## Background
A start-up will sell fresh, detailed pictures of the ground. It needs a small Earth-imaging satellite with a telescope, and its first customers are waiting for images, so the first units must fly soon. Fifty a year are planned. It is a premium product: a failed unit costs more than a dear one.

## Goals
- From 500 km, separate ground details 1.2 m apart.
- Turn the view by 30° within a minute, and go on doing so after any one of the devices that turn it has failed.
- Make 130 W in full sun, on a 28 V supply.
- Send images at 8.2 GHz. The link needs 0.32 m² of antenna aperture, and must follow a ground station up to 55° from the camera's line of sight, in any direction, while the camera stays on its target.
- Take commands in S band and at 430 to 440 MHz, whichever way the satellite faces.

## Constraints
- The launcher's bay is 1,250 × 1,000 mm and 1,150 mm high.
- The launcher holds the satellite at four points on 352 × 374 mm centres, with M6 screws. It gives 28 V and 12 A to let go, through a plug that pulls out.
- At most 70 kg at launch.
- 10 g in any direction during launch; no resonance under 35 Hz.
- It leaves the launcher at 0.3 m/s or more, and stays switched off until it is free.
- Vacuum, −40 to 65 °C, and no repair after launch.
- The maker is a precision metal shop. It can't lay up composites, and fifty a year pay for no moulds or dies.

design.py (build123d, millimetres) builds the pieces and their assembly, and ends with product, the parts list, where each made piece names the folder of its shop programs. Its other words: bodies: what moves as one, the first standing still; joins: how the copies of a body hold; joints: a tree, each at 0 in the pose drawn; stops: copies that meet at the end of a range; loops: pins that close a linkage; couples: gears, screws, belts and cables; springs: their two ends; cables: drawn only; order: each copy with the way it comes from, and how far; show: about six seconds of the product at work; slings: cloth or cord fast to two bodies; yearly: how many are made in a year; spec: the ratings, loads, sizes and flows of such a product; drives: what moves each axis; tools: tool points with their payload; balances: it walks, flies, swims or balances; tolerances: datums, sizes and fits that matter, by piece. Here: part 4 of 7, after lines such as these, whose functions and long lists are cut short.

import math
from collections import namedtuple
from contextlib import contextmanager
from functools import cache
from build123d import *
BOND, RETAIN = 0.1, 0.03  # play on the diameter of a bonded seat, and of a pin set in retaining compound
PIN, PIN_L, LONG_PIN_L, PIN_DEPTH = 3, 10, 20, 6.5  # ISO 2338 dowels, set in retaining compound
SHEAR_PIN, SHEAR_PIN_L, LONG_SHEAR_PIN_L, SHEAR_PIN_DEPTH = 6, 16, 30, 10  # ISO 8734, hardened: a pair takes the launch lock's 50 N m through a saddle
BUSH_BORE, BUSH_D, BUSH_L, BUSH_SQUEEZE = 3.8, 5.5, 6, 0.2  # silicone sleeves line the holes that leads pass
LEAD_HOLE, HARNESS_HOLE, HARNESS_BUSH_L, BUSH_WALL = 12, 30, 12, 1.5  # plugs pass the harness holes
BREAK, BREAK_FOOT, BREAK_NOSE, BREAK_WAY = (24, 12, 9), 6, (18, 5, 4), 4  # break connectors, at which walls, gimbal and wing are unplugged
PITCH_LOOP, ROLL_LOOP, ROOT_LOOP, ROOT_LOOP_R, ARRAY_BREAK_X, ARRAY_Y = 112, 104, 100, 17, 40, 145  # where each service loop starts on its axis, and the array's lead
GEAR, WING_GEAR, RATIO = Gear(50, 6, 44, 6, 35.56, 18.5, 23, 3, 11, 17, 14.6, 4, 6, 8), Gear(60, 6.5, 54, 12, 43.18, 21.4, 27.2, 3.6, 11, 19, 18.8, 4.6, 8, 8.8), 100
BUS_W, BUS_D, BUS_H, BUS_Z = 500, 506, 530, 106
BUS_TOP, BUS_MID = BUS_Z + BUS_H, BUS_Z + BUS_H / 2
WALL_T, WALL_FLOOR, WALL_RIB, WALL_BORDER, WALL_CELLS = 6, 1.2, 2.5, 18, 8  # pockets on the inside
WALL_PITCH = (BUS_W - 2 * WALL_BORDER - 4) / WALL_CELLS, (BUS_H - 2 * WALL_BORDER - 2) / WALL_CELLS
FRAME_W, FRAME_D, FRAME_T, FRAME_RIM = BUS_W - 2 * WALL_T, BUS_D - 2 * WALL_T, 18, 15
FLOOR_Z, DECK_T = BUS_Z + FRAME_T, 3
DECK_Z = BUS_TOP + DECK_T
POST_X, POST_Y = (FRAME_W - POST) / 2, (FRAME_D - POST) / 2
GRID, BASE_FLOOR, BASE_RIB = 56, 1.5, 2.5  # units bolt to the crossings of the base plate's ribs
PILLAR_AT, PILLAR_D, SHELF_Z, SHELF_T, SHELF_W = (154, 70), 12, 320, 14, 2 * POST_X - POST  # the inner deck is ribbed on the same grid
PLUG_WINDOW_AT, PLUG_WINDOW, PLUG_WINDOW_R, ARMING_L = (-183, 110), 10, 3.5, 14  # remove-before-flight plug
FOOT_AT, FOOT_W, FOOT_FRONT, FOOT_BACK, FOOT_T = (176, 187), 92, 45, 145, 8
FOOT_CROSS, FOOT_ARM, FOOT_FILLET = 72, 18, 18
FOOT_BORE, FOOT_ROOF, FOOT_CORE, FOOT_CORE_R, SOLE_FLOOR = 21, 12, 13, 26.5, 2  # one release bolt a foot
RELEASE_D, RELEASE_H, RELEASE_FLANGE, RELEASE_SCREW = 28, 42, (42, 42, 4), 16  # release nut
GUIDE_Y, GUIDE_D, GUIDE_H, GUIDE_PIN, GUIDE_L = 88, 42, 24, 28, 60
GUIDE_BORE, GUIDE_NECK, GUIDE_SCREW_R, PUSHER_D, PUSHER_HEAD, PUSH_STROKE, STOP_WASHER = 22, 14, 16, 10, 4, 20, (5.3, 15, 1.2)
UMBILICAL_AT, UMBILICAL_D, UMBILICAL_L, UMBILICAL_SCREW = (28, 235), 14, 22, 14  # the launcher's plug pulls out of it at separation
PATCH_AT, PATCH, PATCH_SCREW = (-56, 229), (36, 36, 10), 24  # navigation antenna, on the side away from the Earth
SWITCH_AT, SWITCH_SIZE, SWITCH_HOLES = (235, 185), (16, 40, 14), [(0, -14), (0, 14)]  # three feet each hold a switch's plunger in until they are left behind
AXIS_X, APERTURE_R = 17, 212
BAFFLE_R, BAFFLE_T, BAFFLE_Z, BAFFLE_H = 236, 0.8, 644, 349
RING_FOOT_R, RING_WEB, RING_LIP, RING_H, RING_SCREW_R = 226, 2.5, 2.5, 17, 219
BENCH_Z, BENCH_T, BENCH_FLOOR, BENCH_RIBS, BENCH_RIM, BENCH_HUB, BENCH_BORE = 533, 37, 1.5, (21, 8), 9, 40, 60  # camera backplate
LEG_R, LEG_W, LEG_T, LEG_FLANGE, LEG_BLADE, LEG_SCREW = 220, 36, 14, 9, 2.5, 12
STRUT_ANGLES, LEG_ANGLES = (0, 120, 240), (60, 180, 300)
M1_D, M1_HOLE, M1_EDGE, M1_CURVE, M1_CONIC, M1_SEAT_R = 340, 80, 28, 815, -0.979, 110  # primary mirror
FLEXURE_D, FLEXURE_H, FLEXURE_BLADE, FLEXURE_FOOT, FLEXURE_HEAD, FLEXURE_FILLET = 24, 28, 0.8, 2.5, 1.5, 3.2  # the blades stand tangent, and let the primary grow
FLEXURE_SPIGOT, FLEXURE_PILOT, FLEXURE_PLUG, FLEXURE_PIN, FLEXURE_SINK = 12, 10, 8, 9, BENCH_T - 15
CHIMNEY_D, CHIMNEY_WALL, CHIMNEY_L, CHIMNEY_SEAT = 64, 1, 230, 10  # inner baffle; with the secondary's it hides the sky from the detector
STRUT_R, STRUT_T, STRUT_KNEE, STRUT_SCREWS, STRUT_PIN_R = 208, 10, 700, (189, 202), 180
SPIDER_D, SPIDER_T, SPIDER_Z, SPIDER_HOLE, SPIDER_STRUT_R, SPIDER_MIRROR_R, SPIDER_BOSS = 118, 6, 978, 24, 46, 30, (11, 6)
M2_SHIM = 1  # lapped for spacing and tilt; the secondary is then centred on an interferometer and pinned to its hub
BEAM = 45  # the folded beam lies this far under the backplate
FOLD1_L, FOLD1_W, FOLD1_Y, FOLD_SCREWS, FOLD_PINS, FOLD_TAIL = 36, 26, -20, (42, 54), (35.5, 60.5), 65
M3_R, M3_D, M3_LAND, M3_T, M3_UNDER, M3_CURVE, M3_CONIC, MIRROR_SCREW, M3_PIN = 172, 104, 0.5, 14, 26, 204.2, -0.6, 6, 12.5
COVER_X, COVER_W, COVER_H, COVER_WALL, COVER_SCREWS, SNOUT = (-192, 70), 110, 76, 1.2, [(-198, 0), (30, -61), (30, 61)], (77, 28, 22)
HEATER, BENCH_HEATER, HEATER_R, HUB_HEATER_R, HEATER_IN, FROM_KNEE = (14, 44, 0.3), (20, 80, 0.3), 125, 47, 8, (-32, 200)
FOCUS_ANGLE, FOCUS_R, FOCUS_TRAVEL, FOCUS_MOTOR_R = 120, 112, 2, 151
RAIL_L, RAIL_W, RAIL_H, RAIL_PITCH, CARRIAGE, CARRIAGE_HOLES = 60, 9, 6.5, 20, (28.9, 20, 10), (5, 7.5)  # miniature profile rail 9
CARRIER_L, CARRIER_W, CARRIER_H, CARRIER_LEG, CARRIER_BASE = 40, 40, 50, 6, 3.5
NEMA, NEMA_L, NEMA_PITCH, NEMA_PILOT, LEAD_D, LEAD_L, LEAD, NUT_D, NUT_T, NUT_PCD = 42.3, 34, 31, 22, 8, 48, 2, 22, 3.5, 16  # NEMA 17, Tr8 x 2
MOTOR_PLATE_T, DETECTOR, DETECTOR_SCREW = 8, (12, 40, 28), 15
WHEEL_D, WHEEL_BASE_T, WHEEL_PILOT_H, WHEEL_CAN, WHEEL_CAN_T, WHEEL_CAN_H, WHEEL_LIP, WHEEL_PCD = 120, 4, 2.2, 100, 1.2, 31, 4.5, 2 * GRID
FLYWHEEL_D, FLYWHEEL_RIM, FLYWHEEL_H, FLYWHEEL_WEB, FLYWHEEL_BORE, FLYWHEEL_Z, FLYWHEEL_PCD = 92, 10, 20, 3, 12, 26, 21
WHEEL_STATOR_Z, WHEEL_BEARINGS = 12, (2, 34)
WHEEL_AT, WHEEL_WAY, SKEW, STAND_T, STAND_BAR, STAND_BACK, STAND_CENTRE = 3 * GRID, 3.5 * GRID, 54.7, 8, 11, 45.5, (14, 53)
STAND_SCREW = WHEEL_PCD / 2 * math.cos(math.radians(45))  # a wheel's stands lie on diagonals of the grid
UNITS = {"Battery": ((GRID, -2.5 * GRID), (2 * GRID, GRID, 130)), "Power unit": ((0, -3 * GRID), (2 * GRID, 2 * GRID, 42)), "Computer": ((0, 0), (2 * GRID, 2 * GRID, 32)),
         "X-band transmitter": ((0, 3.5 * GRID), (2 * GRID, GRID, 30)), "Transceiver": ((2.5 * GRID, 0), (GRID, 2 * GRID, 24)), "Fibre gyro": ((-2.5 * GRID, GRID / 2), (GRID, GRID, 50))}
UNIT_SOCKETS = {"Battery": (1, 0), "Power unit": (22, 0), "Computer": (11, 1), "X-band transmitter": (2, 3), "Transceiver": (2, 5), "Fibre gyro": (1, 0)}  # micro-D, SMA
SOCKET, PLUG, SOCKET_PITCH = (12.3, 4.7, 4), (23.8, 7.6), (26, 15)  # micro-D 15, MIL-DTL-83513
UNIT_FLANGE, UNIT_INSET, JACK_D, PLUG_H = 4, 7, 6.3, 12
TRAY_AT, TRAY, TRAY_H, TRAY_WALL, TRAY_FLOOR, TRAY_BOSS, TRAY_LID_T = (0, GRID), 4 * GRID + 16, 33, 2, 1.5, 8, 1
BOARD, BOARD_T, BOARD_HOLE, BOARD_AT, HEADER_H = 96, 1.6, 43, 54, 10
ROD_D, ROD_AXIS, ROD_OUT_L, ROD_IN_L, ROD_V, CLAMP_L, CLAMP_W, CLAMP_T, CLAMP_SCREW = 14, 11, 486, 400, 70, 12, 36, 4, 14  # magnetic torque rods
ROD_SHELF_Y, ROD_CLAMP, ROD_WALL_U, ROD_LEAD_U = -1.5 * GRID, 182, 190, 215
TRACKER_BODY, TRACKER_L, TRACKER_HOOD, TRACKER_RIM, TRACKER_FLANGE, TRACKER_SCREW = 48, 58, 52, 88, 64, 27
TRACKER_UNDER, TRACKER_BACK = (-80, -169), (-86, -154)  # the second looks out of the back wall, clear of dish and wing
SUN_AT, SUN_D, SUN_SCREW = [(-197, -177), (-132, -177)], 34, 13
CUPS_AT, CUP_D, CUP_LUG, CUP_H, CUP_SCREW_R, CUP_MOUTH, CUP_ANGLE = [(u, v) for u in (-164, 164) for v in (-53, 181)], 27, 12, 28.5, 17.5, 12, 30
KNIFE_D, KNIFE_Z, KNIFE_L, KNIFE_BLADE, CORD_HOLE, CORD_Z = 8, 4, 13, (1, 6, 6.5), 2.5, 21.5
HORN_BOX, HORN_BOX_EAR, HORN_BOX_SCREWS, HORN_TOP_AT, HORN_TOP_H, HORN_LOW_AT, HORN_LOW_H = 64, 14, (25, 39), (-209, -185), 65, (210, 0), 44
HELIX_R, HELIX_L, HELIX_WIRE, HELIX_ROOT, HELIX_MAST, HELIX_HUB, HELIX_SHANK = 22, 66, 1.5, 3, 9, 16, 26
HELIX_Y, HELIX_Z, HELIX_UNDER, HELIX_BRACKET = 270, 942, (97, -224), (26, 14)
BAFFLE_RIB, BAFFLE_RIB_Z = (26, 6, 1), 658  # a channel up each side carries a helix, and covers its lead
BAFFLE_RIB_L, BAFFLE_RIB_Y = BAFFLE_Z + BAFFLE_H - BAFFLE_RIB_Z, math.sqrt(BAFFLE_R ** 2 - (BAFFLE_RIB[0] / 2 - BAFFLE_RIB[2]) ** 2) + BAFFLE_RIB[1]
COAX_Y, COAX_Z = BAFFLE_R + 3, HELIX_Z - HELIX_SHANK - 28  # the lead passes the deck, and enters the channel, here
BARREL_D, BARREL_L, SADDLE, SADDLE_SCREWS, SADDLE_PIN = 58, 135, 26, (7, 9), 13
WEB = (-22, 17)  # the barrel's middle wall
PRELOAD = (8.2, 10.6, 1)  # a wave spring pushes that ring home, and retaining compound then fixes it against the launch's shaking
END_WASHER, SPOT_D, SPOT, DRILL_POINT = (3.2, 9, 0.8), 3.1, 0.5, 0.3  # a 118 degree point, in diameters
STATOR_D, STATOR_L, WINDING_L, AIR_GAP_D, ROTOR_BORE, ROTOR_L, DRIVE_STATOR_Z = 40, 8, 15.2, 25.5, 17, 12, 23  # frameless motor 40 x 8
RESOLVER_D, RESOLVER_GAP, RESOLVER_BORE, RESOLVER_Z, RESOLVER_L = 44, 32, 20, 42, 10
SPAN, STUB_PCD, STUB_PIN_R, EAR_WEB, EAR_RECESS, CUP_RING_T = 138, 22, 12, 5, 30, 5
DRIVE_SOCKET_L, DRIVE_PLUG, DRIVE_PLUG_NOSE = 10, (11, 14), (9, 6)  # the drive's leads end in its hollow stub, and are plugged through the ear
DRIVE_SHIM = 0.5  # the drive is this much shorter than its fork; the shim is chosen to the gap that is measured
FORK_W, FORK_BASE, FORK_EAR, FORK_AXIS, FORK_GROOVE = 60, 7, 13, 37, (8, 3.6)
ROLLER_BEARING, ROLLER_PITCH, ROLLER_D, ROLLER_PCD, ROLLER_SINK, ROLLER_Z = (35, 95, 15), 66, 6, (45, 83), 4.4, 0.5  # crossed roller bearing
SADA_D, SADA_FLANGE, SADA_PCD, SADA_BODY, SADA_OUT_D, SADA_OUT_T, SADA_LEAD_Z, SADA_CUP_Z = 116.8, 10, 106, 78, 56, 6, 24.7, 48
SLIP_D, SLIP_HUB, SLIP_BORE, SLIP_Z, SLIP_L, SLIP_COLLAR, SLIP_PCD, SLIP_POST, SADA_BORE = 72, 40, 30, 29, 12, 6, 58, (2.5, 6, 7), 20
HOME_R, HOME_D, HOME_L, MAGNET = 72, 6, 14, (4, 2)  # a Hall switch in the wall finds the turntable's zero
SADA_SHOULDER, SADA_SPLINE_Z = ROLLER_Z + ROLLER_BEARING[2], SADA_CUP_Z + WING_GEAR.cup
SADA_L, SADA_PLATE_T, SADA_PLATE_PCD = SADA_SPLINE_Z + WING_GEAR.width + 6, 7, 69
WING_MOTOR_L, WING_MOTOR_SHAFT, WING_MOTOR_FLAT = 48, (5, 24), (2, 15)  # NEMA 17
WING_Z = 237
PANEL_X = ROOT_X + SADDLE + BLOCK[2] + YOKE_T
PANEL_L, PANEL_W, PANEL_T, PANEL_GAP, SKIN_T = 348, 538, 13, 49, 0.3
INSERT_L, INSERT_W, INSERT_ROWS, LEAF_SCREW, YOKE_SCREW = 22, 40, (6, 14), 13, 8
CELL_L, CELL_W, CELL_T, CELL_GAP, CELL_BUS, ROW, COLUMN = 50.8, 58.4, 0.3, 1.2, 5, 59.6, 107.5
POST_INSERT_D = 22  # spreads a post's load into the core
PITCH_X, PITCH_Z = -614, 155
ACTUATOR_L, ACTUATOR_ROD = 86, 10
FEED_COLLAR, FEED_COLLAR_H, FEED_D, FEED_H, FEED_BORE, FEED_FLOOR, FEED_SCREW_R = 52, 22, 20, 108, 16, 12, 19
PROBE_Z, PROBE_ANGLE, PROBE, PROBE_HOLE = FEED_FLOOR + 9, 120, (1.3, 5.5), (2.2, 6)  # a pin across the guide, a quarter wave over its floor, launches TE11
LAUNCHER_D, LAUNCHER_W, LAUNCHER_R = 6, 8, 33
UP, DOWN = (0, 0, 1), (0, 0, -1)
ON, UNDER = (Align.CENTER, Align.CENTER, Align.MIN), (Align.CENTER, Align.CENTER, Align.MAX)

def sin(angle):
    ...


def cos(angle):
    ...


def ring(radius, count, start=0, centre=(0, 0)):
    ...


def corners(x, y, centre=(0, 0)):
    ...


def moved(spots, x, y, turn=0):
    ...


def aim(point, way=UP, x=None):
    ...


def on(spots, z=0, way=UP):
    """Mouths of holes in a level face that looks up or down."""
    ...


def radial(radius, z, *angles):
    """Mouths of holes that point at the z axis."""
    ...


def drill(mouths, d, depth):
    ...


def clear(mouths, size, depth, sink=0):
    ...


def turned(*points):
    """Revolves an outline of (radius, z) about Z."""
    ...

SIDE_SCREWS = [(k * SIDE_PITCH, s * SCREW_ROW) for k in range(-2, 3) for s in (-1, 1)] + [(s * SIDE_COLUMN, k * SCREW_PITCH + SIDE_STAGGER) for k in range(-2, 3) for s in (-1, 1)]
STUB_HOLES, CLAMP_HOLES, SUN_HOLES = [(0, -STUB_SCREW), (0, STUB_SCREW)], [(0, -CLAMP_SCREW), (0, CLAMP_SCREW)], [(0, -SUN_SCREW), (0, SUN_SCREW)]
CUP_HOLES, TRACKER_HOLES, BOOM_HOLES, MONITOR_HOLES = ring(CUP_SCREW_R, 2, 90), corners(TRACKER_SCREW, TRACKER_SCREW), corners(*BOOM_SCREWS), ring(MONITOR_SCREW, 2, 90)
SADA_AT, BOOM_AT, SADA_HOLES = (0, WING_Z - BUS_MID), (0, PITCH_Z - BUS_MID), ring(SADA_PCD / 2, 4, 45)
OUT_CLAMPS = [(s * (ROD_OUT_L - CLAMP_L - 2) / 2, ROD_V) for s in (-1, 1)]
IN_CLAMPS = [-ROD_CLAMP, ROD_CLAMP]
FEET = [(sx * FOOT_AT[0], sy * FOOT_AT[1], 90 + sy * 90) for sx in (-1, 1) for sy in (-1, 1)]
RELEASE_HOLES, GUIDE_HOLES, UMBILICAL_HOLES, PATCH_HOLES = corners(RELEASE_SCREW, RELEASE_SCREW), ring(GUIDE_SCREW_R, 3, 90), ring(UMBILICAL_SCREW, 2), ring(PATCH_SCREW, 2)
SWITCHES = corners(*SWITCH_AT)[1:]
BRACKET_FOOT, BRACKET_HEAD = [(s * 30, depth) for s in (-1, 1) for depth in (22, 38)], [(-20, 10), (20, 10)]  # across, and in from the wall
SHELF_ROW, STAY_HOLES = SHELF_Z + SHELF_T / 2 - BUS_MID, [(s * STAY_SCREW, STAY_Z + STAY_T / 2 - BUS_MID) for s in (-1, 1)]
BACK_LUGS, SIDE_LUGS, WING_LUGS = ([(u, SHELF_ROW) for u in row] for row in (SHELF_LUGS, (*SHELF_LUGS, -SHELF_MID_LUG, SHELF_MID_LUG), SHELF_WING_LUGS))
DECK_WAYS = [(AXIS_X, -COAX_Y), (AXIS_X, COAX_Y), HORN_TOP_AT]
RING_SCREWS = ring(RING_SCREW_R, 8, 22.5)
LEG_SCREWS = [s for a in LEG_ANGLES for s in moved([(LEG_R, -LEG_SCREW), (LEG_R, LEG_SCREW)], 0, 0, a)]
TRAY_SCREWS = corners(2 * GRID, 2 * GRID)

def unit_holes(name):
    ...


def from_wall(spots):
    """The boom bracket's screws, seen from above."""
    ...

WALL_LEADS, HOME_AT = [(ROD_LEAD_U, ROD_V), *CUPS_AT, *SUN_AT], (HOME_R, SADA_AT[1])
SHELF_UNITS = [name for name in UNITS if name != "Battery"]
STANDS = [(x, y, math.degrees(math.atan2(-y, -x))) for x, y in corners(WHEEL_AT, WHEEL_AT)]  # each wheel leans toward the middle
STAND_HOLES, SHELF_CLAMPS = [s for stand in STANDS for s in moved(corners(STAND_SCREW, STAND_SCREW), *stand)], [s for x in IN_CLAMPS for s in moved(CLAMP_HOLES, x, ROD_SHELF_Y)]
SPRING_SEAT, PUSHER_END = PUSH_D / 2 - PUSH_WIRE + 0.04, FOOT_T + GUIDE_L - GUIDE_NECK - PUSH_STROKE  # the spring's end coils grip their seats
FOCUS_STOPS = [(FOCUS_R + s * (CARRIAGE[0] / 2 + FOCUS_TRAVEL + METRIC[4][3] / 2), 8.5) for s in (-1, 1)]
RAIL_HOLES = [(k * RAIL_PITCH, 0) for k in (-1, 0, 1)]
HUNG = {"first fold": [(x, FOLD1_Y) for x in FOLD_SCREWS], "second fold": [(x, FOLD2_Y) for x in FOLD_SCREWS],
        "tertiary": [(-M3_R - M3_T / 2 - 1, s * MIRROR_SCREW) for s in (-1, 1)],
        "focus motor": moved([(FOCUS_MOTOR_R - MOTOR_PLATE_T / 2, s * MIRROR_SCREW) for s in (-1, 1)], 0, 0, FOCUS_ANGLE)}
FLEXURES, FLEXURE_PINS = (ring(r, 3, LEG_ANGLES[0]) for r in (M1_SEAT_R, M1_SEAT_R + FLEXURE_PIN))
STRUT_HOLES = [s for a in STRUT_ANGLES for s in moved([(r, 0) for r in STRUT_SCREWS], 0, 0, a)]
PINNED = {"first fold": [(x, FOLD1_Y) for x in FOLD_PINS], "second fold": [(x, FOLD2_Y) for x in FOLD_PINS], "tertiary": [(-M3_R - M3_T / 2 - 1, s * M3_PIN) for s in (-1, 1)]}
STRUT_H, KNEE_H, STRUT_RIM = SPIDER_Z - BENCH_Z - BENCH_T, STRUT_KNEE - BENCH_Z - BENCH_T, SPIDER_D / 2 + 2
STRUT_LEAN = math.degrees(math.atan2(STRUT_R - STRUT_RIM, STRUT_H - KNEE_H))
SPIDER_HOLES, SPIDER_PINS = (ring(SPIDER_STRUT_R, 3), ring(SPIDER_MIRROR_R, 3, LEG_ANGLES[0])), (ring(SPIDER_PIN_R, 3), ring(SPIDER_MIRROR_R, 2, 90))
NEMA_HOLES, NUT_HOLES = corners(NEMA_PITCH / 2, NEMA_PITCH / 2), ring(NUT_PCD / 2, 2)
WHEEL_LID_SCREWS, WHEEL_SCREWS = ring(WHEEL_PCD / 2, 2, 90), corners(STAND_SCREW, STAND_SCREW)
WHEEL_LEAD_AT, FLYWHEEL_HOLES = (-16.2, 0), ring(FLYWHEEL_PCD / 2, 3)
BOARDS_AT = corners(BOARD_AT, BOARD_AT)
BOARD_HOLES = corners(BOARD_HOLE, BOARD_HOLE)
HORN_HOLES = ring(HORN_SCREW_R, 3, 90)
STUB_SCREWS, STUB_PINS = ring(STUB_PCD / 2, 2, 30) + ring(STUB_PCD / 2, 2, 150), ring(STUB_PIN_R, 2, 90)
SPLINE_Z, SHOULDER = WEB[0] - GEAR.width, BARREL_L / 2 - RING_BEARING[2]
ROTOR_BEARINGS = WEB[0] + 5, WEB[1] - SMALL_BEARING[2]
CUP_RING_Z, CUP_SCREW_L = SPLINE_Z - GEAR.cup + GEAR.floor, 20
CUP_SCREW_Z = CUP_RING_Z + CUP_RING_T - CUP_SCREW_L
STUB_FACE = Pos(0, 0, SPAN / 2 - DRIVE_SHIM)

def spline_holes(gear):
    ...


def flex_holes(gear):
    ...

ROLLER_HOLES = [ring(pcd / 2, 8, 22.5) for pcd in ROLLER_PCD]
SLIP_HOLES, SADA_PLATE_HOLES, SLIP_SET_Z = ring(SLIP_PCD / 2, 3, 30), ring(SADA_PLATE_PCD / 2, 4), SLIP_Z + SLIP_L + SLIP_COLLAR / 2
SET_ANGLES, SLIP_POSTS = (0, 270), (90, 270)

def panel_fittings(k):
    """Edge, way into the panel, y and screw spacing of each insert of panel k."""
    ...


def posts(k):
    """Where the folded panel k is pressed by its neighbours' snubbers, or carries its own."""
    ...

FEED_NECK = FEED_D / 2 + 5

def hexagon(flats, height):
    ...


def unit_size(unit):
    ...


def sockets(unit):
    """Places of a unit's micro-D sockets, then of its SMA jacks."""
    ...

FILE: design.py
def make_unit(unit):
    """An electronics case with a bolt pocket at each corner and its sockets on top."""
    size = unit_size(unit)
    with BuildPart() as part:
        Box(*size, align=ON)
        with Locations(*[(x, y, UNIT_FLANGE) for x, y in corners(size[0] / 2, size[1] / 2)]):
            Box(4 * UNIT_INSET, 4 * UNIT_INSET, size[2], align=ON, mode=Mode.SUBTRACT)
        clear(on(unit_holes(unit), UNIT_FLANGE), 4, UNIT_FLANGE)
        for k, at in enumerate(sockets(unit)):
            with BuildSketch(Plane(origin=(*at, size[2]))):
                Trapezoid(*SOCKET[:2], 80) if k < UNIT_SOCKETS[unit][0] else Circle(JACK_D / 2)
            extrude(amount=SOCKET[2])
    return part.part


def make_plug():
    with BuildPart() as part:
        Box(*PLUG, PLUG_H, align=ON)
        chamfer(part.edges().group_by(Axis.Z)[-1].filter_by(Axis.Y), 4)
        with BuildSketch():
            Trapezoid(*SOCKET[:2], 80)
        extrude(amount=SOCKET[2], mode=Mode.SUBTRACT)
    return part.part


def make_coax_plug():
    with BuildPart() as part:
        hexagon(8, 7)
        Cylinder(2.2, PLUG_H, align=ON)
        drill(on([(0, 0)], 0, DOWN), JACK_D, SOCKET[2])
    return part.part


BREAK_Z = BREAK_FOOT + BREAK[2] / 2


def break_nose(mode):
    with BuildSketch(Plane(origin=(0, 0, BREAK_Z), x_dir=(1, 0, 0), z_dir=(0, -1, 0))) as outline:
        Trapezoid(*BREAK_NOSE[:2], 80)
    extrude(outline.sketch, amount=BREAK_NOSE[2], mode=mode)


def make_break_socket():
    """Its foot is bonded on z = 0; the plug meets it on y = 0."""
    behind = Align.CENTER, Align.MAX, Align.MIN
    with BuildPart() as part:
        Box(*BREAK[:2], 1.5, align=behind)
        Box(BREAK[0] / 2, BREAK[1], BREAK_FOOT, align=behind)
        with Locations((0, 0, BREAK_FOOT)):
            Box(*BREAK, align=behind)
        break_nose(Mode.SUBTRACT)
    return part.part


def make_break_plug():
    with BuildPart() as part:
        with Locations((0, BREAK[1] / 2, BREAK_Z)):
            Box(*BREAK)
        chamfer(part.edges().group_by(Axis.Y)[-1], 1)
        break_nose(Mode.ADD)
    return part.part


def make_drive_socket():
    with BuildPart() as part:
        Cylinder((LEAD_HOLE - BOND) / 2, DRIVE_SOCKET_L, align=UNDER)
        drill(on([(0, 0)]), *DRIVE_PLUG_NOSE)
    return part.part


def make_drive_plug():
    with BuildPart() as part:
        Cylinder(DRIVE_PLUG[0] / 2, DRIVE_PLUG[1], align=ON)
        chamfer(part.edges().sort_by(Axis.Z)[-1], 2)
        Cylinder(DRIVE_PLUG_NOSE[0] / 2, DRIVE_PLUG_NOSE[1], align=UNDER)
    return part.part


def make_feed_launcher():
    """Lies along x, at its distance from the guide's axis; its jack points down."""
    with BuildPart() as part:
        for d, start in ((PROBE[0], FEED_BORE / 2 - PROBE[1]), (LAUNCHER_D, (FEED_BORE + BOND) / 2)):
            with Locations(aim((start, 0, 0), (1, 0, 0))):
                Cylinder(d / 2, FEED_NECK - start, align=ON)
        with Locations((FEED_NECK, 0, 0)):
            Box(LAUNCHER_R + LAUNCHER_W / 2 - FEED_NECK, LAUNCHER_W, LAUNCHER_W, align=(Align.MIN, Align.CENTER, Align.CENTER))
        with Locations((LAUNCHER_R, 0, -LAUNCHER_W / 2)):
            Cylinder(JACK_D / 2, SOCKET[2], align=UNDER)
    return part.part


def make_arming_socket():
    with BuildPart() as part:
        with BuildSketch():
            RectangleRounded(PLUG_WINDOW - BOND, PLUG_WINDOW - BOND, PLUG_WINDOW_R)
        extrude(amount=-ARMING_L)
        drill(on([(0, 0)]), 6, 6)
    return part.part


def make_release_nut():
    with BuildPart() as part:
        with BuildSketch():
            RectangleRounded(*RELEASE_FLANGE[:2], 4)
        extrude(amount=RELEASE_FLANGE[2])
        Cylinder(RELEASE_D / 2, RELEASE_H - 8, align=ON)
        Cylinder(6, RELEASE_H, align=ON)
        clear(on(RELEASE_HOLES, RELEASE_FLANGE[2]), 4, RELEASE_FLANGE[2])
        drill(on([(0, 0)], 0, DOWN), 8, 14)
    return part.part


def make_star_tracker():
    """Its flange seats on z = 0; the hood looks along z."""
    body, rim = TRACKER_BODY / 2, TRACKER_RIM / 2
    with BuildPart() as part:
        turned((0, -TRACKER_L), (body, -TRACKER_L), (body, 8), (body + 6, TRACKER_HOOD - 4), (rim, TRACKER_HOOD - 4), (rim, TRACKER_HOOD), (rim - 3, TRACKER_HOOD), (rim - 3, TRACKER_HOOD - 2.5),
               (body + 4.5, TRACKER_HOOD - 2.5), (body - 6, 6), (0, 8))
        with BuildSketch():
            RectangleRounded(TRACKER_FLANGE, TRACKER_FLANGE, 5)
        extrude(amount=3)
        clear(on(TRACKER_HOLES, 3), 3, 3)
        drill(on(TRACKER_HOLES, TRACKER_HOOD), 6.5, 5)  # for the key
    return part.part


def make_sun_sensor():
    with BuildPart() as part:
        with BuildSketch(Plane.XZ):
            with BuildLine():
                Polyline((0, 22), (0, 0), (SUN_D / 2, 0), (SUN_D / 2, 3), (9.5, 3), (9.5, 12.5))
                RadiusArc((9.5, 12.5), (0, 22), -9.5)
            make_face()
        revolve(axis=Axis.Z)
        clear(on(SUN_HOLES, 3), 3, 3)
    return part.part


def make_separation_switch():
    with BuildPart() as part:
        Box(*SWITCH_SIZE[:2], 3, align=ON)
        Box(SWITCH_SIZE[0], 20, SWITCH_SIZE[2], align=ON)
        with Locations(aim((0, 0, 8), (-1, 0, 0))):
            Cylinder(2.5, SWITCH_AT[0] - FOOT_AT[0] - FOOT_CROSS / 2, align=ON)
        chamfer(part.edges().sort_by(Axis.X)[0], 1.5)
        clear(on(SWITCH_HOLES, 3), 3, 3)
    return part.part


def make_cell():
    with BuildPart() as part:
        Box(CELL_L, CELL_W, CELL_T, align=ON)
        with Locations((CELL_BUS - CELL_L / 2, 0, CELL_T)):
            Box(1.2, CELL_W, CELL_T, mode=Mode.SUBTRACT)  # the gap at the interconnector
    return part.part


def make_core(k):
    """Honeycomb, cut to the panel and round its inserts; its cells aren't drawn."""
    with BuildPart() as part:
        Box(PANEL_L, PANEL_W, PANEL_T - 2 * SKIN_T, align=(Align.MIN, Align.CENTER, Align.CENTER))
        with Locations(*[(edge, y, 0) for edge, _, y, _ in panel_fittings(k)]):
            Box(2 * INSERT_L, INSERT_W + BOND, PANEL_T, mode=Mode.SUBTRACT)
        drill(on(posts(k), PANEL_T / 2), POST_INSERT_D + BOND, PANEL_T)
    return part.part


def make_rail():
    with BuildPart() as part:
        Box(RAIL_L, RAIL_W, RAIL_H, align=ON)
        with Locations(*[(0, s * RAIL_W / 2, 0.63 * RAIL_H) for s in (-1, 1)]):
            Box(RAIL_L, 1.6, 1.6, mode=Mode.SUBTRACT)  # ball tracks
        clear(on(RAIL_HOLES, RAIL_H), 3, RAIL_H, sink=3.5)
    return part.part


def make_carriage():
    with BuildPart() as part:
        with Locations((0, 0, CARRIAGE[2])):
            Box(*CARRIAGE[:2], CARRIAGE[2] - 2, align=UNDER)
        Box(RAIL_L, RAIL_W + 0.2, RAIL_H + 0.1, align=ON, mode=Mode.SUBTRACT)
        with Locations(*[(0, s * (RAIL_W / 2 + 0.1), 0.63 * RAIL_H) for s in (-1, 1)]):
            Box(CARRIAGE[0], 1.6, 1.4)
        drill(on(corners(*CARRIAGE_HOLES), CARRIAGE[2]), 3, 3)
    return part.part


def make_stepper(length, bore, deep):
    """NEMA 17: its face on z = 0, the body behind it."""
    with BuildPart() as part:
        Box(NEMA, NEMA, length, align=UNDER)
        chamfer(part.edges().filter_by(Axis.Z), 4.5)
        Cylinder(NEMA_PILOT / 2, 2, align=ON)
        drill(on([(0, 0)], 2), bore + 0.1, deep + 2)
        drill(on(NEMA_HOLES), 3, 4.5)
    return part.part


def make_lead_screw():
    with BuildPart() as part:
        with Locations((0, 0, -19.9)):
            Cylinder(LEAD_D / 2, LEAD_L + 19.9, align=ON)
        chamfer(part.edges().group_by(Axis.Z)[-1], 0.8)
    return part.part


def make_lead_nut():
    with BuildPart() as part:
        turned((LEAD_D / 2, -NUT_T), (NUT_D / 2, -NUT_T), (NUT_D / 2, 0), (5.1, 0), (5.1, 10), (LEAD_D / 2, 10))
        drill(on(ring(NUT_PCD / 2, 4)), 3.5, NUT_T)
    return part.part


def make_actuator_rod():
    with BuildPart() as part:
        Cylinder(ACTUATOR_ROD / 2, ACTUATOR_L - 10, align=ON)
        drill(on([(0, 0)], 0, DOWN), 5, 12)
    return part.part


def make_detector():
    with BuildPart() as part:
        Box(*DETECTOR[1:], DETECTOR[0], align=ON)
        with Locations((0, 0, DETECTOR[0])):
            Box(20, 14, 2, mode=Mode.SUBTRACT)  # window
        clear(on([(-DETECTOR_SCREW, 0), (DETECTOR_SCREW, 0)], DETECTOR[0]), 3, DETECTOR[0], sink=DETECTOR[0] - 7)
    return part.part


# ---------------------------------------------------------------- where each copy goes, and in what order

places, bodies, joins, joints, stops, couples, loops, springs, slings, drives = {}, {"bus": []}, [], [], [], [], [], [], [], []
order, outlets = [], {}
open_groups, open_bodies = [order], ["bus"]


def point(place, x=0, y=0, z=0):
    return [round(v, 4) for v in (place * Pos(x, y, z)).position]


def heading(place, x=0, y=0, z=1):
    return [round(v, 6) for v in (place * Pos(x, y, z)).position - place.position]


def copy(piece, place, body=None):
    places.setdefault(piece, []).append(place)
    name = f"{piece}-{len(places[piece])}"
    bodies.setdefault(body or open_bodies[-1], []).append(name)
    return name


def step(names, way, travel, **how):
    open_groups[-1].append({"put": names, "from": list(way), "travel": travel, **how} if open_groups[-1] or how else {"put": names})


def put(piece, *where, way=UP, travel=60, body=None, join=None, to=None, **how):
    """Copies of a piece, each brought in along its own direction `way`."""
    names = [copy(piece, place, body) for place in where]
    for towards in dict.fromkeys(tuple(heading(place, *way)) for place in where):
        step([n for n, place in zip(names, where) if tuple(heading(place, *way)) == towards], towards, travel, **how)
    if join:
        joins.extend([name, other, join] for name in names for other in ([to] if isinstance(to, str) else to))
    return names[0] if len(names) == 1 else names


def screws(size, length, frame, spots, z=0, way=UP, body=None):
    return put(f"Screw M{size}x{length}", *[frame * s for s in on(spots, z, way)], travel=length + 12, body=body)


def dowels(frame, spots, z, to, way=UP, sunk=PIN_L / 2, piece="Dowel", travel=25, body=None):
    """Pins that reach `sunk` into the piece under the face z."""
    put(piece, *[frame * s * Pos(0, 0, -sunk) for s in on(spots, z, way)], travel=travel, body=body, join="glue", to=to)


def shear_pins(frame, spots, z, to, piece="Shear pin"):
    dowels(frame, spots, z, to, sunk=SHEAR_PIN_DEPTH - 0.5, piece=piece)


@contextmanager
def link(body):
    open_bodies.append(body)
    yield
    open_bodies.pop()


@contextmanager
def bench(name, way, travel, **how):
    """What is put in here is built aside, and then brought in as one."""
    open_groups.append([])
    yield
    steps = open_groups.pop()
    first = not any("put" in s for s in open_groups[-1])
    open_groups[-1] += [{"group": name, "steps": steps}, {"put": ["@" + name]} if first else {"put": ["@" + name], "from": list(way), "travel": travel, **how}]


def joint(name, kind, on_body, moves, place, axis=UP, **more):
    joints.append({"name": name, "type": kind, "on": on_body, "moves": moves, "at": point(place), "axis": heading(place, *axis), **more})


def bushes(piece, holder, *where, way=UP, travel=15):
    put(piece, *where, way=way, travel=travel, join="press", to=holder)


def bearing(kind, place, way, housing, housing_body, shaft_body, travel=30):
    outer, inner = copy(kind + " outer ring", place, housing_body), copy(kind + " inner ring", place, shaft_body)
    balls = [copy(kind + " balls", place, housing_body)] if kind == "Ring bearing" else []
    step([outer, inner, *balls], heading(place, *way), travel)
    if housing:
        joins.append([outer, housing, "press"])
    return outer, inner


def unit(name, deck):
    """An electronics case, bolted down, with a plug on each socket."""
    place = deck * Pos(*UNITS[name][0], 0)
    case = put(name, place, travel=20)
    screws(4, 12, place, unit_holes(name), UNIT_FLANGE)
    ports, count = [place * s for s in on(sockets(name), unit_size(name)[2])], UNIT_SOCKETS[name][0]
    for piece, where in (("Plug", ports[:count]), ("Coax plug", ports[count:])):
        if where:
            put(piece, *where, travel=15, join="press", to=case)  # held by jack screws or a coupling nut
    outlets[name] = [port * Pos(0, 0, PLUG_H) for port in ports]


def arms(kind, place, root, join):
    """Fixed in the root; their free ends are then sprung apart, and into the tip."""
    return [put(f"{('Long', 'Short')[k % 2]} {kind} arm", place * Rot(0, 0, 90 * k), join=join, to=root, in_place="opened") for k in range(4)]


def helix(name, place, way, seat):
    outlets[name] = place * Pos(0, 0, HELIX_ROOT + HELIX_L)
    with bench(name, way, 40):
        mast = put("Helix mast", place)
        put("Helix tip", outlets[name], travel=15, join="glue", to=[mast, *arms("helix", place * Pos(0, 0, HELIX_ROOT), mast, "solder")])
    joins.append([mast, seat, "glue"])


def horn(name, pedestal, place, height, length):
    with bench(name, heading(place), 30):
        bushes("Cable bush", put(pedestal, place), place * Pos(0, 0, height - BUSH_L))
        put("Horn", place * Pos(0, 0, height))
        screws(3, 8, place, HORN_HOLES, height - 3, DOWN)
    screws(3, length, place, corners(*HORN_BOX_SCREWS), 3)


def torque_rod(name, piece, length, first, second):
    with bench(name, heading(first), 30):
        middle = (first.position + second.position) / 2
        rod = put(piece, Pos(middle - first.position) * first * Pos(-length / 2, 0, ROD_AXIS) * Rot(0, 90, 0))
        for place, way in ((first, -1), (second, 1)):
            put("Rod clamp", place, way=(way, 0, 0), travel=35, join="glue", to=rod)
    for place in (first, second):
        screws(3, 8, place, CLAMP_HOLES, CLAMP_T)


def wheel(k, place):
    name, rotor = f"wheel {k}", f"flywheel {k}"
    with bench(name, heading(place), 20):
        base = put("Wheel base", place)
        bushes("Cable bush", base, place * Pos(*WHEEL_LEAD_AT, 0), way=DOWN)
        stator = put("Motor stator", place * Pos(0, 0, WHEEL_STATOR_Z), join="glue", to=base, travel=30)
        with bench(rotor, heading(place), 40), link(rotor):
            shaft = put("Wheel shaft", place)
            magnets = put("Motor rotor", place * Pos(0, 0, WHEEL_STATOR_Z), way=DOWN, travel=30, join="glue", to=shaft)
            sliding, low = bearing("Small bearing", place * Pos(0, 0, WHEEL_BEARINGS[0]), DOWN, None, "bus", rotor)
            put("Flywheel", place)
            screws(3, 6, place, FLYWHEEL_HOLES, FLYWHEEL_Z + FLYWHEEL_WEB)
            put("Preload spring", place * Pos(0, 0, WHEEL_BEARINGS[1] - PRELOAD[2]), travel=15)
        with bench(name + " cover", heading(place), 45):
            cover = put("Wheel cover", place)
            _, high = bearing("Small bearing", place * Pos(0, 0, WHEEL_BEARINGS[1]), DOWN, cover, None, rotor, 45)
        screws(3, 8, place, WHEEL_LID_SCREWS, WHEEL_BASE_T + WHEEL_LIP)
    screws(3, 16, place, WHEEL_SCREWS, WHEEL_BASE_T + WHEEL_LIP)
    joins.extend([[low, shaft, "press"], [sliding, base, "glue"], [high, shaft, "glue"]])
    joint(name, "hinge", "bus", rotor, place)
    drives.append({"joint": name, "by": [stator, magnets], "rated": 0.1, "peak": 0.28, "speed": 30000})

def joint_drive(name, place, fixed, moving, way, speed, **limits):
    """One barrel with all that is in it; `place` has the axis along z and the saddle toward +x."""
    rotor = name + " rotor"
    with bench(name + " drive", way, 90), link(moving):
        barrel = put("Barrel", place)
        _, loose = bearing("Small bearing", place * Pos(0, 0, ROTOR_BEARINGS[0]), DOWN, barrel, moving, rotor, 70)
        stator = put("Motor stator", place * Pos(0, 0, DRIVE_STATOR_Z), join="glue", to=barrel)
        with bench(rotor, heading(place), 110), link(rotor):
            shaft = put("Rotor shaft", place)
            magnets = put("Motor rotor", place * Pos(0, 0, DRIVE_STATOR_Z), travel=20, join="glue", to=shaft)
            sliding, tight = bearing("Small bearing", place * Pos(0, 0, ROTOR_BEARINGS[1]), DOWN, None, moving, rotor, 55)
        with link(rotor):
            put("Preload spring", place * Pos(0, 0, WEB[0] + GEAR.hub_h), way=DOWN)
            wave = put("Wave generator", place * Pos(0, 0, SPLINE_Z), way=DOWN)
            put("End washer", place * Pos(0, 0, SPLINE_Z - END_WASHER[2]), way=DOWN)
            put("Screw M3x6", place * aim((0, 0, SPLINE_Z - END_WASHER[2]), DOWN))
            put("Set screw M3x5", place * radial(GEAR.shaft / 2 - SPOT - 0.25 + 5, SPLINE_Z + GEAR.set_z, 0)[0], travel=35)
        with bench(name + " gear", heading(place, *DOWN), 55):  # meshed on the bench, and slid on as the wave generator is turned
            flexspline = put("Flexspline", place * Pos(0, 0, SPLINE_Z), body=fixed)
            put("Flexspline ring", place * Pos(0, 0, CUP_RING_Z), travel=30, body=fixed, join="glue", to=flexspline)
            put("Circular spline", place * Pos(0, 0, SPLINE_Z), travel=15)
        screws(3, 12, place, spline_holes(GEAR), SPLINE_Z, DOWN)
        with bench(name + " output", heading(place, *DOWN), 35), link(fixed):
            stubs = [put("Output stub", place)]
            outer, inner = bearing("Ring bearing", place * Pos(0, 0, -BARREL_L / 2), UP, barrel, moving, fixed)
            joins.append([inner, stubs[0], "press"])
        screws(3, CUP_SCREW_L, place, flex_holes(GEAR), CUP_SCREW_Z, DOWN, fixed)
        put("Resolver stator", place * Pos(0, 0, RESOLVER_Z), travel=35, join="glue", to=barrel)
        with bench(name + " idler", heading(place), 35), link(fixed):
            stubs.append(put("Hollow stub", place))
            outer, inner = bearing("Ring bearing", place * Pos(0, 0, SHOULDER), DOWN, barrel, moving, fixed)
            joins.append([inner, stubs[1], "press"])
            put("Resolver rotor", place * Pos(0, 0, RESOLVER_Z), way=DOWN, travel=20, join="glue", to=stubs[1])
        socket = put("Drive socket", place * STUB_FACE, travel=20, body=fixed, join="glue", to=stubs[1])
    with link(fixed):
        put("Drive shim", place * Pos(0, 0, SPAN / 2 - DRIVE_SHIM), way=(1, 0, 0))
        for stub, s, side in zip(stubs, (-1, 1), (DOWN, UP)):
            dowels(place, STUB_PINS, s * SPAN / 2, stub, side, piece="Pull dowel", travel=35)
            screws(3, 12, place, STUB_SCREWS, s * (SPAN / 2 + EAR_WEB), side)
        put("Drive plug", place * STUB_FACE, travel=40, join="press", to=socket)
    joins.extend([[loose, shaft, "glue"], [tight, shaft, "press"], [sliding, barrel, "glue"]])
    joint(name, "hinge", fixed, moving, place, **limits)
    joint(rotor, "hinge", moving, rotor, place)
    couples.append({"follows": rotor, "drive": name, "ratio": RATIO, "between": [wave, flexspline], "unit": True})
    drives.append({"joint": name, "by": [stator, magnets], "rated": 7, "peak": 19.6, "speed": speed})  # motor x 100 x 70 %; on the ground, root and pitch go over rated unless a rig takes the weight
    return barrel


WORLD = Location()
FRONT, BACK = (aim((0, s * BUS_D / 2, BUS_MID), (0, s, 0), (-s, 0, 0)) for s in (-1, 1))
ANTENNA_SIDE, WING_SIDE = (aim((s * BUS_W / 2, 0, BUS_MID), (s, 0, 0), (0, s, 0)) for s in (-1, 1))
BASE, SHELF, TOP = Pos(0, 0, BUS_Z), Pos(0, 0, SHELF_Z + SHELF_T), Pos(0, 0, BUS_TOP - FRAME_T)
BENCH = Pos(AXIS_X, 0, BENCH_Z)
IN_FORK = aim((0, 0, FORK_AXIS), (0, 1, 0), UP)


def below(at, turn=0):
    return aim((*at, BUS_Z), DOWN, (cos(turn), sin(turn), 0))


def in_pocket(side, column, row, way):
    """On the floor of a wall's pocket, counted from the middle; y runs along the wall, the way given."""
    return side * aim((column * WALL_PITCH[0], row * WALL_PITCH[1], -WALL_FLOOR), DOWN, (0, way, 0))


PANELS = [Pos(PANEL_X + k * (PANEL_L + PANEL_GAP), 0, WING_Z) for k in range(3)]
BREAKS = {  # the place of each break connector, and the cables that it parts
    "wing power": (in_pocket(WING_SIDE, 2.5, 1.5, 1), ["knife 3", "array", "knife 1", "knife 2", "knife 4"]),
    "wing drives": (in_pocket(WING_SIDE, 2.5, -2.5, 1), ["wing drive", "wing root", "y torque rod"]),
    "wing sensors": (in_pocket(WING_SIDE, 2.5, -3.5, 1), ["sun sensor 1", "sun sensor 2", "home switch"]),
    "launch lock": (in_pocket(ANTENNA_SIDE, -2.5, -1.5, -1), ["launch lock"]),
    "monitor": (in_pocket(ANTENNA_SIDE, 2.5, -1.5, 1), ["monitor camera"]),
    "front wall": (in_pocket(FRONT, -1.5, 0.5, 1), ["stub", "arming socket", "UHF helix"]),
    "back wall": (in_pocket(BACK, 1.5, -1.5, 1), ["z torque rod", "back tracker"]),
    "deck": (aim((-GRID, 4 * GRID + 6, BUS_TOP - FRAME_T), DOWN, (0, -1, 0)), ["baffle helix 2", "baffle helix 1", "upper horn"]),
    "base antennas": (Pos(3.5 * GRID, 2 * GRID, FLOOR_Z), ["navigation", "lower helix", "lower horn"]),
    "switches": (Pos(3.5 * GRID, -2 * GRID, FLOOR_Z), [f"separation switch {k + 1}" for k in range(len(SWITCHES))]),
    **{name: (Pos(-3 * GRID - 7 - k * (BREAK[0] + 3), 2 * GRID, FLOOR_Z) * Rot(0, 0, 180), leads)
       for k, (name, leads) in enumerate((("pitch", ["gimbal pitch"]), ("roll", ["gimbal roll"]), ("reflector", ["rib actuator", "feed"])))},
    "array": (PANELS[0] * aim((ARRAY_BREAK_X, ROOT_LOOP, -PANEL_T / 2), DOWN, (0, -1, 0)), []),
}
WING_BREAKS, BASE_BREAKS, GIMBAL_BREAKS = ("wing power", "wing drives", "wing sensors"), ("base antennas", "switches"), ("pitch", "roll", "reflector")
fitted = {}


def break_sockets(holder, *names):
    for name in names:
        fitted[name] = put("Break socket", BREAKS[name][0], travel=20, join="glue", to=holder)


def break_plugs(*names, body=None, out=()):
    """`out`: the moves by which a plug leaves the bus, once it is drawn. Jack screws hold it."""
    for name in names:
        place = BREAKS[name][0]
        put("Break plug", place, way=(0, 1, 0), travel=10, body=body, join="press", to=fitted[name], **({"path": [heading(place, 0, 10, 0), *map(list, out)]} if out else {}))


# Base plate, and what hangs under it
base_plate = put("Base plate", BASE)
put("Pillar", *on(corners(*PILLAR_AT), FLOOR_Z))
put("Left post", *[Pos(s * POST_X, s * POST_Y, BUS_MID) * Rot(0, 0, 90 - 90 * s) for s in (-1, 1)])
put("Right post", *[Pos(s * POST_X, -s * POST_Y, BUS_MID) * Rot(0, 0, 90 - 90 * s) for s in (-1, 1)])
put("Boom bracket", aim((-FRAME_W / 2, 0, PITCH_Z), (1, 0, 0), (0, 1, 0)), way=(0, 1, 0), travel=20)
screws(5, 20, BASE, corners(POST_X, POST_Y) + corners(*PILLAR_AT) + from_wall(BRACKET_FOOT), 6, DOWN)
put("Shear cup", *on(corners(*FOOT_AT), BUS_Z), way=DOWN, travel=20, join="glue", to=base_plate)
put("Umbilical socket", below(UMBILICAL_AT), travel=35)
screws(3, 8, below(UMBILICAL_AT), UMBILICAL_HOLES, 3)
put("Star tracker", below(TRACKER_UNDER), travel=70)
screws(3, 8, below(TRACKER_UNDER), TRACKER_HOLES, 3)
bushes("Long cable bush", base_plate, *on([*SWITCHES, HORN_LOW_AT, PATCH_AT], BUS_Z), travel=25)
put("Navigation antenna", below(PATCH_AT), travel=20)
screws(3, 8, below(PATCH_AT), PATCH_HOLES, 3)
horn("lower horn", "Low horn pedestal", below(HORN_LOW_AT), HORN_LOW_H, 8)
helix("lower helix", below(HELIX_UNDER), DOWN, base_plate)
break_sockets(base_plate, *BASE_BREAKS, *GIMBAL_BREAKS)
break_plugs(*BASE_BREAKS)
for at in SWITCHES:
    put("Separation switch", below(at, 180 * (at[0] < 0)), travel=20)
    screws(3, 8, below(at), SWITCH_HOLES, 3)
for k, (x, y, turn) in enumerate(FEET):
    stand = Pos(x, y, 0) * Rot(0, 0, turn)
    with bench(f"foot {k + 1}", DOWN, 30):
        foot = put("Foot", stand)
        put("Shear cone", stand * Pos(0, 0, BUS_Z), travel=20, join="glue", to=foot)
        guide = stand * Pos(0, GUIDE_Y, 0)
        with bench(f"pusher {k + 1}", UP, 20):
            seat = put("Spring guide", guide * Pos(0, 0, FOOT_T))
            spring = put(("Strong" if x < 0 else "Light") + " separation spring", guide * Pos(0, 0, FOOT_T + GUIDE_H), join="press", to=seat)
            put("Pusher", guide * Pos(0, 0, BUS_Z), travel=80, join="press", to=spring)
            put("Stop washer", guide * Pos(0, 0, PUSHER_END - STOP_WASHER[2]), way=DOWN, travel=40)
            put("Screw M5x10", guide * aim((0, 0, PUSHER_END - STOP_WASHER[2]), DOWN), travel=45)
        screws(3, 10, guide, GUIDE_HOLES, 4, DOWN)
    put("Release nut", stand * Pos(0, 0, FLOOR_Z), travel=20)
    screws(4, 12, stand, RELEASE_HOLES, FLOOR_Z + RELEASE_FLANGE[2])
    put("Screw M8x40", stand * aim((0, 0, BUS_Z - FOOT_ROOF), DOWN), travel=150)

# Battery and electronics tray
unit("Battery", Pos(0, 0, FLOOR_Z))
TRAY_PLACE = Pos(*TRAY_AT, FLOOR_Z)
with bench("tray", UP, 60):
    put("Tray", TRAY_PLACE)
    put("Drive board", *[TRAY_PLACE * s for s in on(BOARDS_AT, TRAY_BOSS)], travel=40)
    put("Screw M3x6", *[TRAY_PLACE * s for at in BOARDS_AT for s in on(moved(BOARD_HOLES, *at), TRAY_BOSS + BOARD_T)], travel=40)
put("Tray lid", TRAY_PLACE * Pos(0, 0, TRAY_H), travel=20)
screws(4, 40, TRAY_PLACE, TRAY_SCREWS, TRAY_H + TRAY_LID_T)

# Inner deck with wheels and units
WHEELS = [SHELF * Pos(x, y, 0) * Rot(0, 0, turn) * Pos(STAND_CENTRE[0], 0, STAND_CENTRE[1]) * Rot(0, SKEW, 0) for x, y, turn in STANDS]
with bench("inner deck", UP, 320):
    bushes("Lead bush", put("Inner deck", Pos(0, 0, SHELF_Z)), *[SHELF * s for s in on(corners(WHEEL_WAY, WHEEL_WAY), -(BUSH_L + BASE_FLOOR) / 2)])
    for x, y, turn in STANDS:
        put("Wheel stand", *[SHELF * Pos(x, y, 0) * Rot(0, 0, turn) * aim((0, s * STAND_SCREW + STAND_T / 2, 0), (0, -1, 0), (1, 0, 0)) for s in (-1, 1)], way=(0, 1, 0), travel=20)
    screws(4, 20, SHELF, STAND_HOLES, -SHELF_T, DOWN)
    for k, place in enumerate(WHEELS):
        wheel(k + 1, place)
    for name in SHELF_UNITS:
        unit(name, SHELF)
    torque_rod("x torque rod", "Inner torque rod", ROD_IN_L, *[SHELF * Pos(x, ROD_SHELF_Y, 0) for x in IN_CLAMPS])
screws(5, 20, SHELF, corners(*PILLAR_AT) + from_wall(BRACKET_HEAD))
put("Screw M4x20", *[aim((x, y, BUS_MID + SHELF_ROW), (x, 0, 0)) for x, y in corners(FRAME_W / 2 - 4.5, POST_Y)], travel=35)

# Camera, hung in the top frame
FOCUS = BENCH * Rot(0, 0, FOCUS_ANGLE) * Pos(FOCUS_R, 0, 0) * Rot(180, 0, 0)
ON_BEAM = FOCUS * aim((0, 0, BEAM), (-1, 0, 0), (0, 1, 0))
FOCUS_MOTOR = ON_BEAM * Pos(0, 0, FOCUS_R - FOCUS_MOTOR_R)
SECTORS, SPIDER = [BENCH * Rot(0, 0, a) * Pos(0, 0, BENCH_T) for a in STRUT_ANGLES], Pos(AXIS_X, 0, SPIDER_Z)
ON_STRUT = aim((0, STRUT_T / 2, 0), (0, -1, 0), (1, 0, 0))
STRUT_HEATERS = [ON_STRUT * Pos(STRUT_R, KNEE_H, STRUT_T) * Rot(0, 0, turn) * Pos(-HEATER_IN, along, 0) for turn, along in zip((0, STRUT_LEAN), FROM_KNEE)]
RIB_HEATER, MIRROR_HEATER = aim((HEATER_R, 0, 0), UP, (0, -1, 0)), aim((M1_SEAT_R, 0, FLEXURE_H), DOWN, (1, 0, 0))
HUB_HEATER = Rot(0, 0, -LEG_ANGLES[0]) * aim((HUB_HEATER_R, 0, STRUT_H), DOWN, (1, 0, 0))
with bench("camera", UP, 200):
    backplate = put("Backplate", BENCH)
    put("Camera leg", *[BENCH * Rot(0, 0, a) * Pos(LEG_R, 0, BENCH_T) for a in LEG_ANGLES], travel=20)
    dowels(BENCH, [s for spots in PINNED.values() for s in spots], 0, backplate, DOWN)
    dowels(BENCH, ring(STRUT_PIN_R, 3), BENCH_T, backplate)
    put("First fold mirror", BENCH * Pos(0, FOLD1_Y, 0), way=DOWN, travel=20)
    put("Second fold mirror", BENCH, way=DOWN, travel=20)
    put("Tertiary mirror", BENCH * aim((-M3_R, 0, -BEAM), (1, 0, 0), (0, 1, 0)), way=(0, -1, 0), travel=20)
    focus_stops = screws(4, 8, BENCH * Rot(0, 0, FOCUS_ANGLE), FOCUS_STOPS, 0, DOWN)
    rail, carriage = copy("Focus rail", FOCUS), copy("Focus carriage", FOCUS, "detector")
    step([rail, carriage], DOWN, 20)
    screws(3, 8, FOCUS, RAIL_HOLES[::2], RAIL_H - 3.5)
    with bench("detector", DOWN, 20), link("detector"):
        put("Detector carrier", FOCUS * Pos(0, 0, CARRIAGE[2]))
        put("Detector", ON_BEAM * Pos(0, 0, CARRIER_L / 2), travel=20)
        screws(3, 12, ON_BEAM, [(-DETECTOR_SCREW, 0), (DETECTOR_SCREW, 0)], CARRIER_L / 2 + 7)
        nut = put("Lead screw nut", ON_BEAM * Pos(0, 0, -CARRIER_L / 2), way=DOWN, travel=20)
        screws(3, 8, ON_BEAM, NUT_HOLES, -CARRIER_L / 2 - NUT_T, DOWN)
    screws(3, 6, FOCUS, corners(*CARRIAGE_HOLES), CARRIAGE[2] + CARRIER_BASE, body="detector")
    with bench("focus motor", heading(FOCUS_MOTOR, *DOWN), 40):
        put("Focus motor plate", FOCUS_MOTOR)
        stepper, lead_screw = copy("Focus stepper", FOCUS_MOTOR), copy("Lead screw", FOCUS_MOTOR, "focus screw")
        step([stepper, lead_screw], heading(FOCUS_MOTOR, *DOWN), 60)
        screws(3, 12, FOCUS_MOTOR, NEMA_HOLES, MOTOR_PLATE_T)
    screws(4, 20, BENCH, [s for spots in HUNG.values() for s in spots], 13)
    put("Inner baffle", BENCH * Pos(0, 0, BENCH_T - CHIMNEY_SEAT), travel=20, join="glue", to=backplate)
    put("Backplate heater", *[sector * RIB_HEATER for sector in SECTORS], travel=10, join="glue", to=backplate)
    dowels(BENCH, FLEXURE_PINS, BENCH_T, backplate, sunk=PIN_DEPTH - 0.5)
    flexures = put("Mirror flexure", *[BENCH * Rot(0, 0, a) * Pos(M1_SEAT_R, 0, BENCH_T) for a in LEG_ANGLES], travel=20)
    screws(4, 12, BENCH, FLEXURES, FLEXURE_SINK, DOWN)
    with bench("primary", UP, 210):
        primary = put("Primary mirror", BENCH * Pos(0, 0, BENCH_T + FLEXURE_H))
        put("Heater", *[sector * MIRROR_HEATER for sector in SECTORS], travel=10, join="glue", to=primary)
    joins.extend([primary, flexure, "glue"] for flexure in flexures)
    for k, sector in enumerate(SECTORS):
        with bench(f"strut {k + 1}", UP, 20):
            strut = put("Strut", sector * ON_STRUT)
            put("Heater", *[sector * place for place in STRUT_HEATERS], travel=10, join="glue", to=strut)
            put("Strut wrap", sector * ON_STRUT, join="glue", to=strut, in_place="wound")
    put("Screw M4x20", *[BENCH * s for s in on(LEG_SCREWS + STRUT_HOLES, BENCH_T - 13, DOWN)], travel=130)
    put("Optics cover", BENCH, way=DOWN, travel=110)
    screws(3, 8, BENCH, COVER_SCREWS, -3, DOWN)
    with bench("secondary hub", UP, 20):
        spider = put("Secondary hub", SPIDER)
        put("Heater", *[sector * HUB_HEATER for sector in SECTORS], travel=10, join="glue", to=spider)
    dowels(SPIDER, SPIDER_PINS[0], 0, spider)
    screws(4, 12, SPIDER, SPIDER_HOLES[0], SPIDER_T)
    put("Secondary baffle", SPIDER, way=DOWN, travel=20, join="glue", to=spider)
    put("Secondary shim", SPIDER * Pos(0, 0, -M2_SHIM), way=DOWN, travel=80)
    secondary = put("Secondary mirror", SPIDER * Pos(0, 0, -M2_SHIM), way=DOWN, travel=80)
    screws(4, 12, SPIDER, SPIDER_HOLES[1], SPIDER_T)
    dowels(SPIDER, SPIDER_PINS[1], -M2_SHIM, [spider, secondary], sunk=7, piece="Long dowel")
    break_sockets(put("Top frame", TOP, travel=400), "deck")
    screws(4, 20, TOP * Pos(AXIS_X, 0, 0), LEG_SCREWS, FRAME_T - 5)
screws(5, 20, TOP, corners(POST_X, POST_Y), FRAME_T - 6)
joint("focus", "slide", "bus", "detector", FOCUS, (1, 0, 0), range=[-FOCUS_TRAVEL, FOCUS_TRAVEL])
joint("focus screw", "hinge", "bus", "focus screw", FOCUS_MOTOR)
stops += [{"joint": "focus", "at": s * FOCUS_TRAVEL, "between": [carriage, head]} for s, head in zip((-1, 1), focus_stops)]
couples.append({"follows": "focus screw", "drive": "focus", "ratio": 360 / LEAD, "between": [lead_screw, nut], "unit": True})
drives.append({"joint": "focus", "by": [stepper, lead_screw], "rated": 120, "peak": 120, "speed": 1})

# Deck, baffle and their antennas
bushes("Long cable bush", put("Deck", Pos(0, 0, BUS_TOP), travel=380), *on(DECK_WAYS, BUS_TOP - FRAME_T), travel=25)
horn("upper horn", "Horn pedestal", Pos(*HORN_TOP_AT, DECK_Z), HORN_TOP_H, 12)
with bench("baffle", UP, 380):
    baffle_ring = put("Baffle ring", Pos(AXIS_X, 0, DECK_Z))
    baffle = put("Baffle", Pos(AXIS_X, 0, BAFFLE_Z), travel=30, join="glue", to=baffle_ring)
    for turn in (0, 180):
        arm = Pos(AXIS_X, 0, HELIX_Z) * Rot(0, 0, turn) * Pos(0, -HELIX_Y, 0)
        side = Pos(AXIS_X, 0, 0) * Rot(0, 0, turn) * Pos(0, -BAFFLE_RIB_Y, 0)
        channel = put("Baffle rib", side * Pos(0, 0, BAFFLE_RIB_Z), way=(0, -1, 0), travel=20, join="glue", to=baffle)
        bushes("Lead bush", channel, side * aim((0, BAFFLE_RIB[2], COAX_Z), (0, -1, 0)))
        helix(f"baffle helix {turn // 180 + 1}", arm, UP, put("Helix bracket", arm, way=(0, -1, 0), travel=20, join="glue", to=channel))
screws(4, 20, Pos(AXIS_X, 0, BAFFLE_Z), RING_SCREWS, RING_WEB)
break_plugs("deck")

# Three walls, each fitted out and wired on the bench; the back stays open until all that is outside has been plugged in
SADA = WING_SIDE * Pos(*SADA_AT, -WALL_T) * Rot(180, 0, 0)
SADA_GEAR, WING_MOTOR = SADA * Pos(0, 0, SADA_SPLINE_Z), SADA * Pos(0, 0, SADA_L + SADA_PLATE_T) * Rot(180, 0, 0)
SLIP_LEADS = [SADA * s for s in radial(SLIP_D / 2, SLIP_Z + SLIP_L / 2, 0, 180)]
with bench("wing wall", (1, 0, 0), 160):
    wing_wall = put("Wing wall", WING_SIDE)
    with bench("wing drive", heading(SADA), 20):
        housing = put("Wing drive housing", SADA)
        bushes("Cable bush", housing, *[at * Pos(0, 0, 0.6) for at in SLIP_LEADS])
        step([copy("Slip ring case", SADA * Pos(0, 0, SLIP_Z)), copy("Slip ring rotor", SADA * Pos(0, 0, SLIP_Z), "wing fork")], heading(SADA, *DOWN), 60)
        put("Screw M3x12", *[SADA * s for s in on(SLIP_HOLES, SLIP_Z + SLIP_L / 2, DOWN)])
        with bench("wing drive output", heading(SADA, *DOWN), 60), link("wing fork"):
            bushes("Cable bush", put("Wing drive shaft", SADA), *[SADA * s for s in radial(SADA_BORE / 2 - 0.2, SADA_LEAD_Z, *SLIP_POSTS)], travel=25)
            step([copy("Roller bearing outer ring", SADA * Pos(0, 0, ROLLER_Z), "bus"), copy("Roller bearing inner ring", SADA * Pos(0, 0, ROLLER_Z))], heading(SADA, *DOWN), 20)
            screws(4, 12, SADA, ROLLER_HOLES[0], SADA_SHOULDER + SADA_OUT_T)
        screws(4, 16, SADA, ROLLER_HOLES[1], ROLLER_Z + ROLLER_SINK, DOWN)
        put("Set screw M3x5", SADA * radial(SLIP_BORE / 2 - 0.01 + 5, SLIP_SET_Z, 90)[0], travel=35, body="wing fork")
        put("Wing circular spline", SADA_GEAR, travel=20)
        screws(3, 12, SADA_GEAR, spline_holes(WING_GEAR), WING_GEAR.width)
        wing_cup = put("Wing flexspline", SADA_GEAR, travel=45, body="wing fork")
        put("Screw M3x10", *[SADA * s for s in on(flex_holes(WING_GEAR), SADA_CUP_Z + WING_GEAR.floor)], travel=50, body="wing fork")
        with bench("wing motor", heading(SADA), 30):
            put("Wing motor plate", SADA * Pos(0, 0, SADA_L))
            wing_motor = [copy("Wing stepper", WING_MOTOR), copy("Wing motor shaft", WING_MOTOR, "wing drive rotor")]
            step(wing_motor, heading(SADA), 35)
            screws(3, 8, WING_MOTOR, NEMA_HOLES, 4)
            with link("wing drive rotor"):
                sleeve = put("Motor sleeve", SADA_GEAR, way=DOWN, travel=30, join="glue", to=wing_motor[1])
                wing_wave = put("Wing wave generator", SADA_GEAR, way=DOWN, travel=30, join="glue", to=sleeve)
                put("Set screw M3x6", *[SADA_GEAR * radial(r + 6, WING_GEAR.set_z, a)[0] for r, a in zip((WING_MOTOR_SHAFT[0] / 2, WING_MOTOR_FLAT[0]), SET_ANGLES)], travel=40)
        screws(3, 12, SADA, SADA_PLATE_HOLES, SADA_L + SADA_PLATE_T)
    screws(4, 10, WING_SIDE, moved(SADA_HOLES, *SADA_AT), -4)
    put("Home switch", WING_SIDE * Pos(*HOME_AT, -HOME_L), way=DOWN, travel=20, join="glue", to=wing_wall)
    bushes("Cable bush", wing_wall, *[WING_SIDE * s for s in on(WALL_LEADS, -BUSH_L)])
    cups = put("Hold-down cup", *[WING_SIDE * s for s in on(CUPS_AT)], travel=20)
    for at, cup in zip(CUPS_AT, cups):
        screws(3, 8, WING_SIDE * Pos(*at, 0), CUP_HOLES, 3)
        put("Thermal knife", WING_SIDE * Pos(*at, KNIFE_Z), travel=40, join="glue", to=cup)
    for at in SUN_AT:
        put("Sun sensor", WING_SIDE * Pos(*at, 0), travel=20)
        screws(3, 8, WING_SIDE * Pos(*at, 0), SUN_HOLES, 3)
    torque_rod("y torque rod", "Outer torque rod", ROD_OUT_L, *[WING_SIDE * Pos(*at, 0) for at in OUT_CLAMPS])
    break_sockets(wing_wall, *WING_BREAKS)
screws(4, 10, WING_SIDE, SIDE_SCREWS + WING_LUGS, -4)
break_plugs(*WING_BREAKS, out=[(-20, 0, 0), (0, BUS_D / 2, 0)])
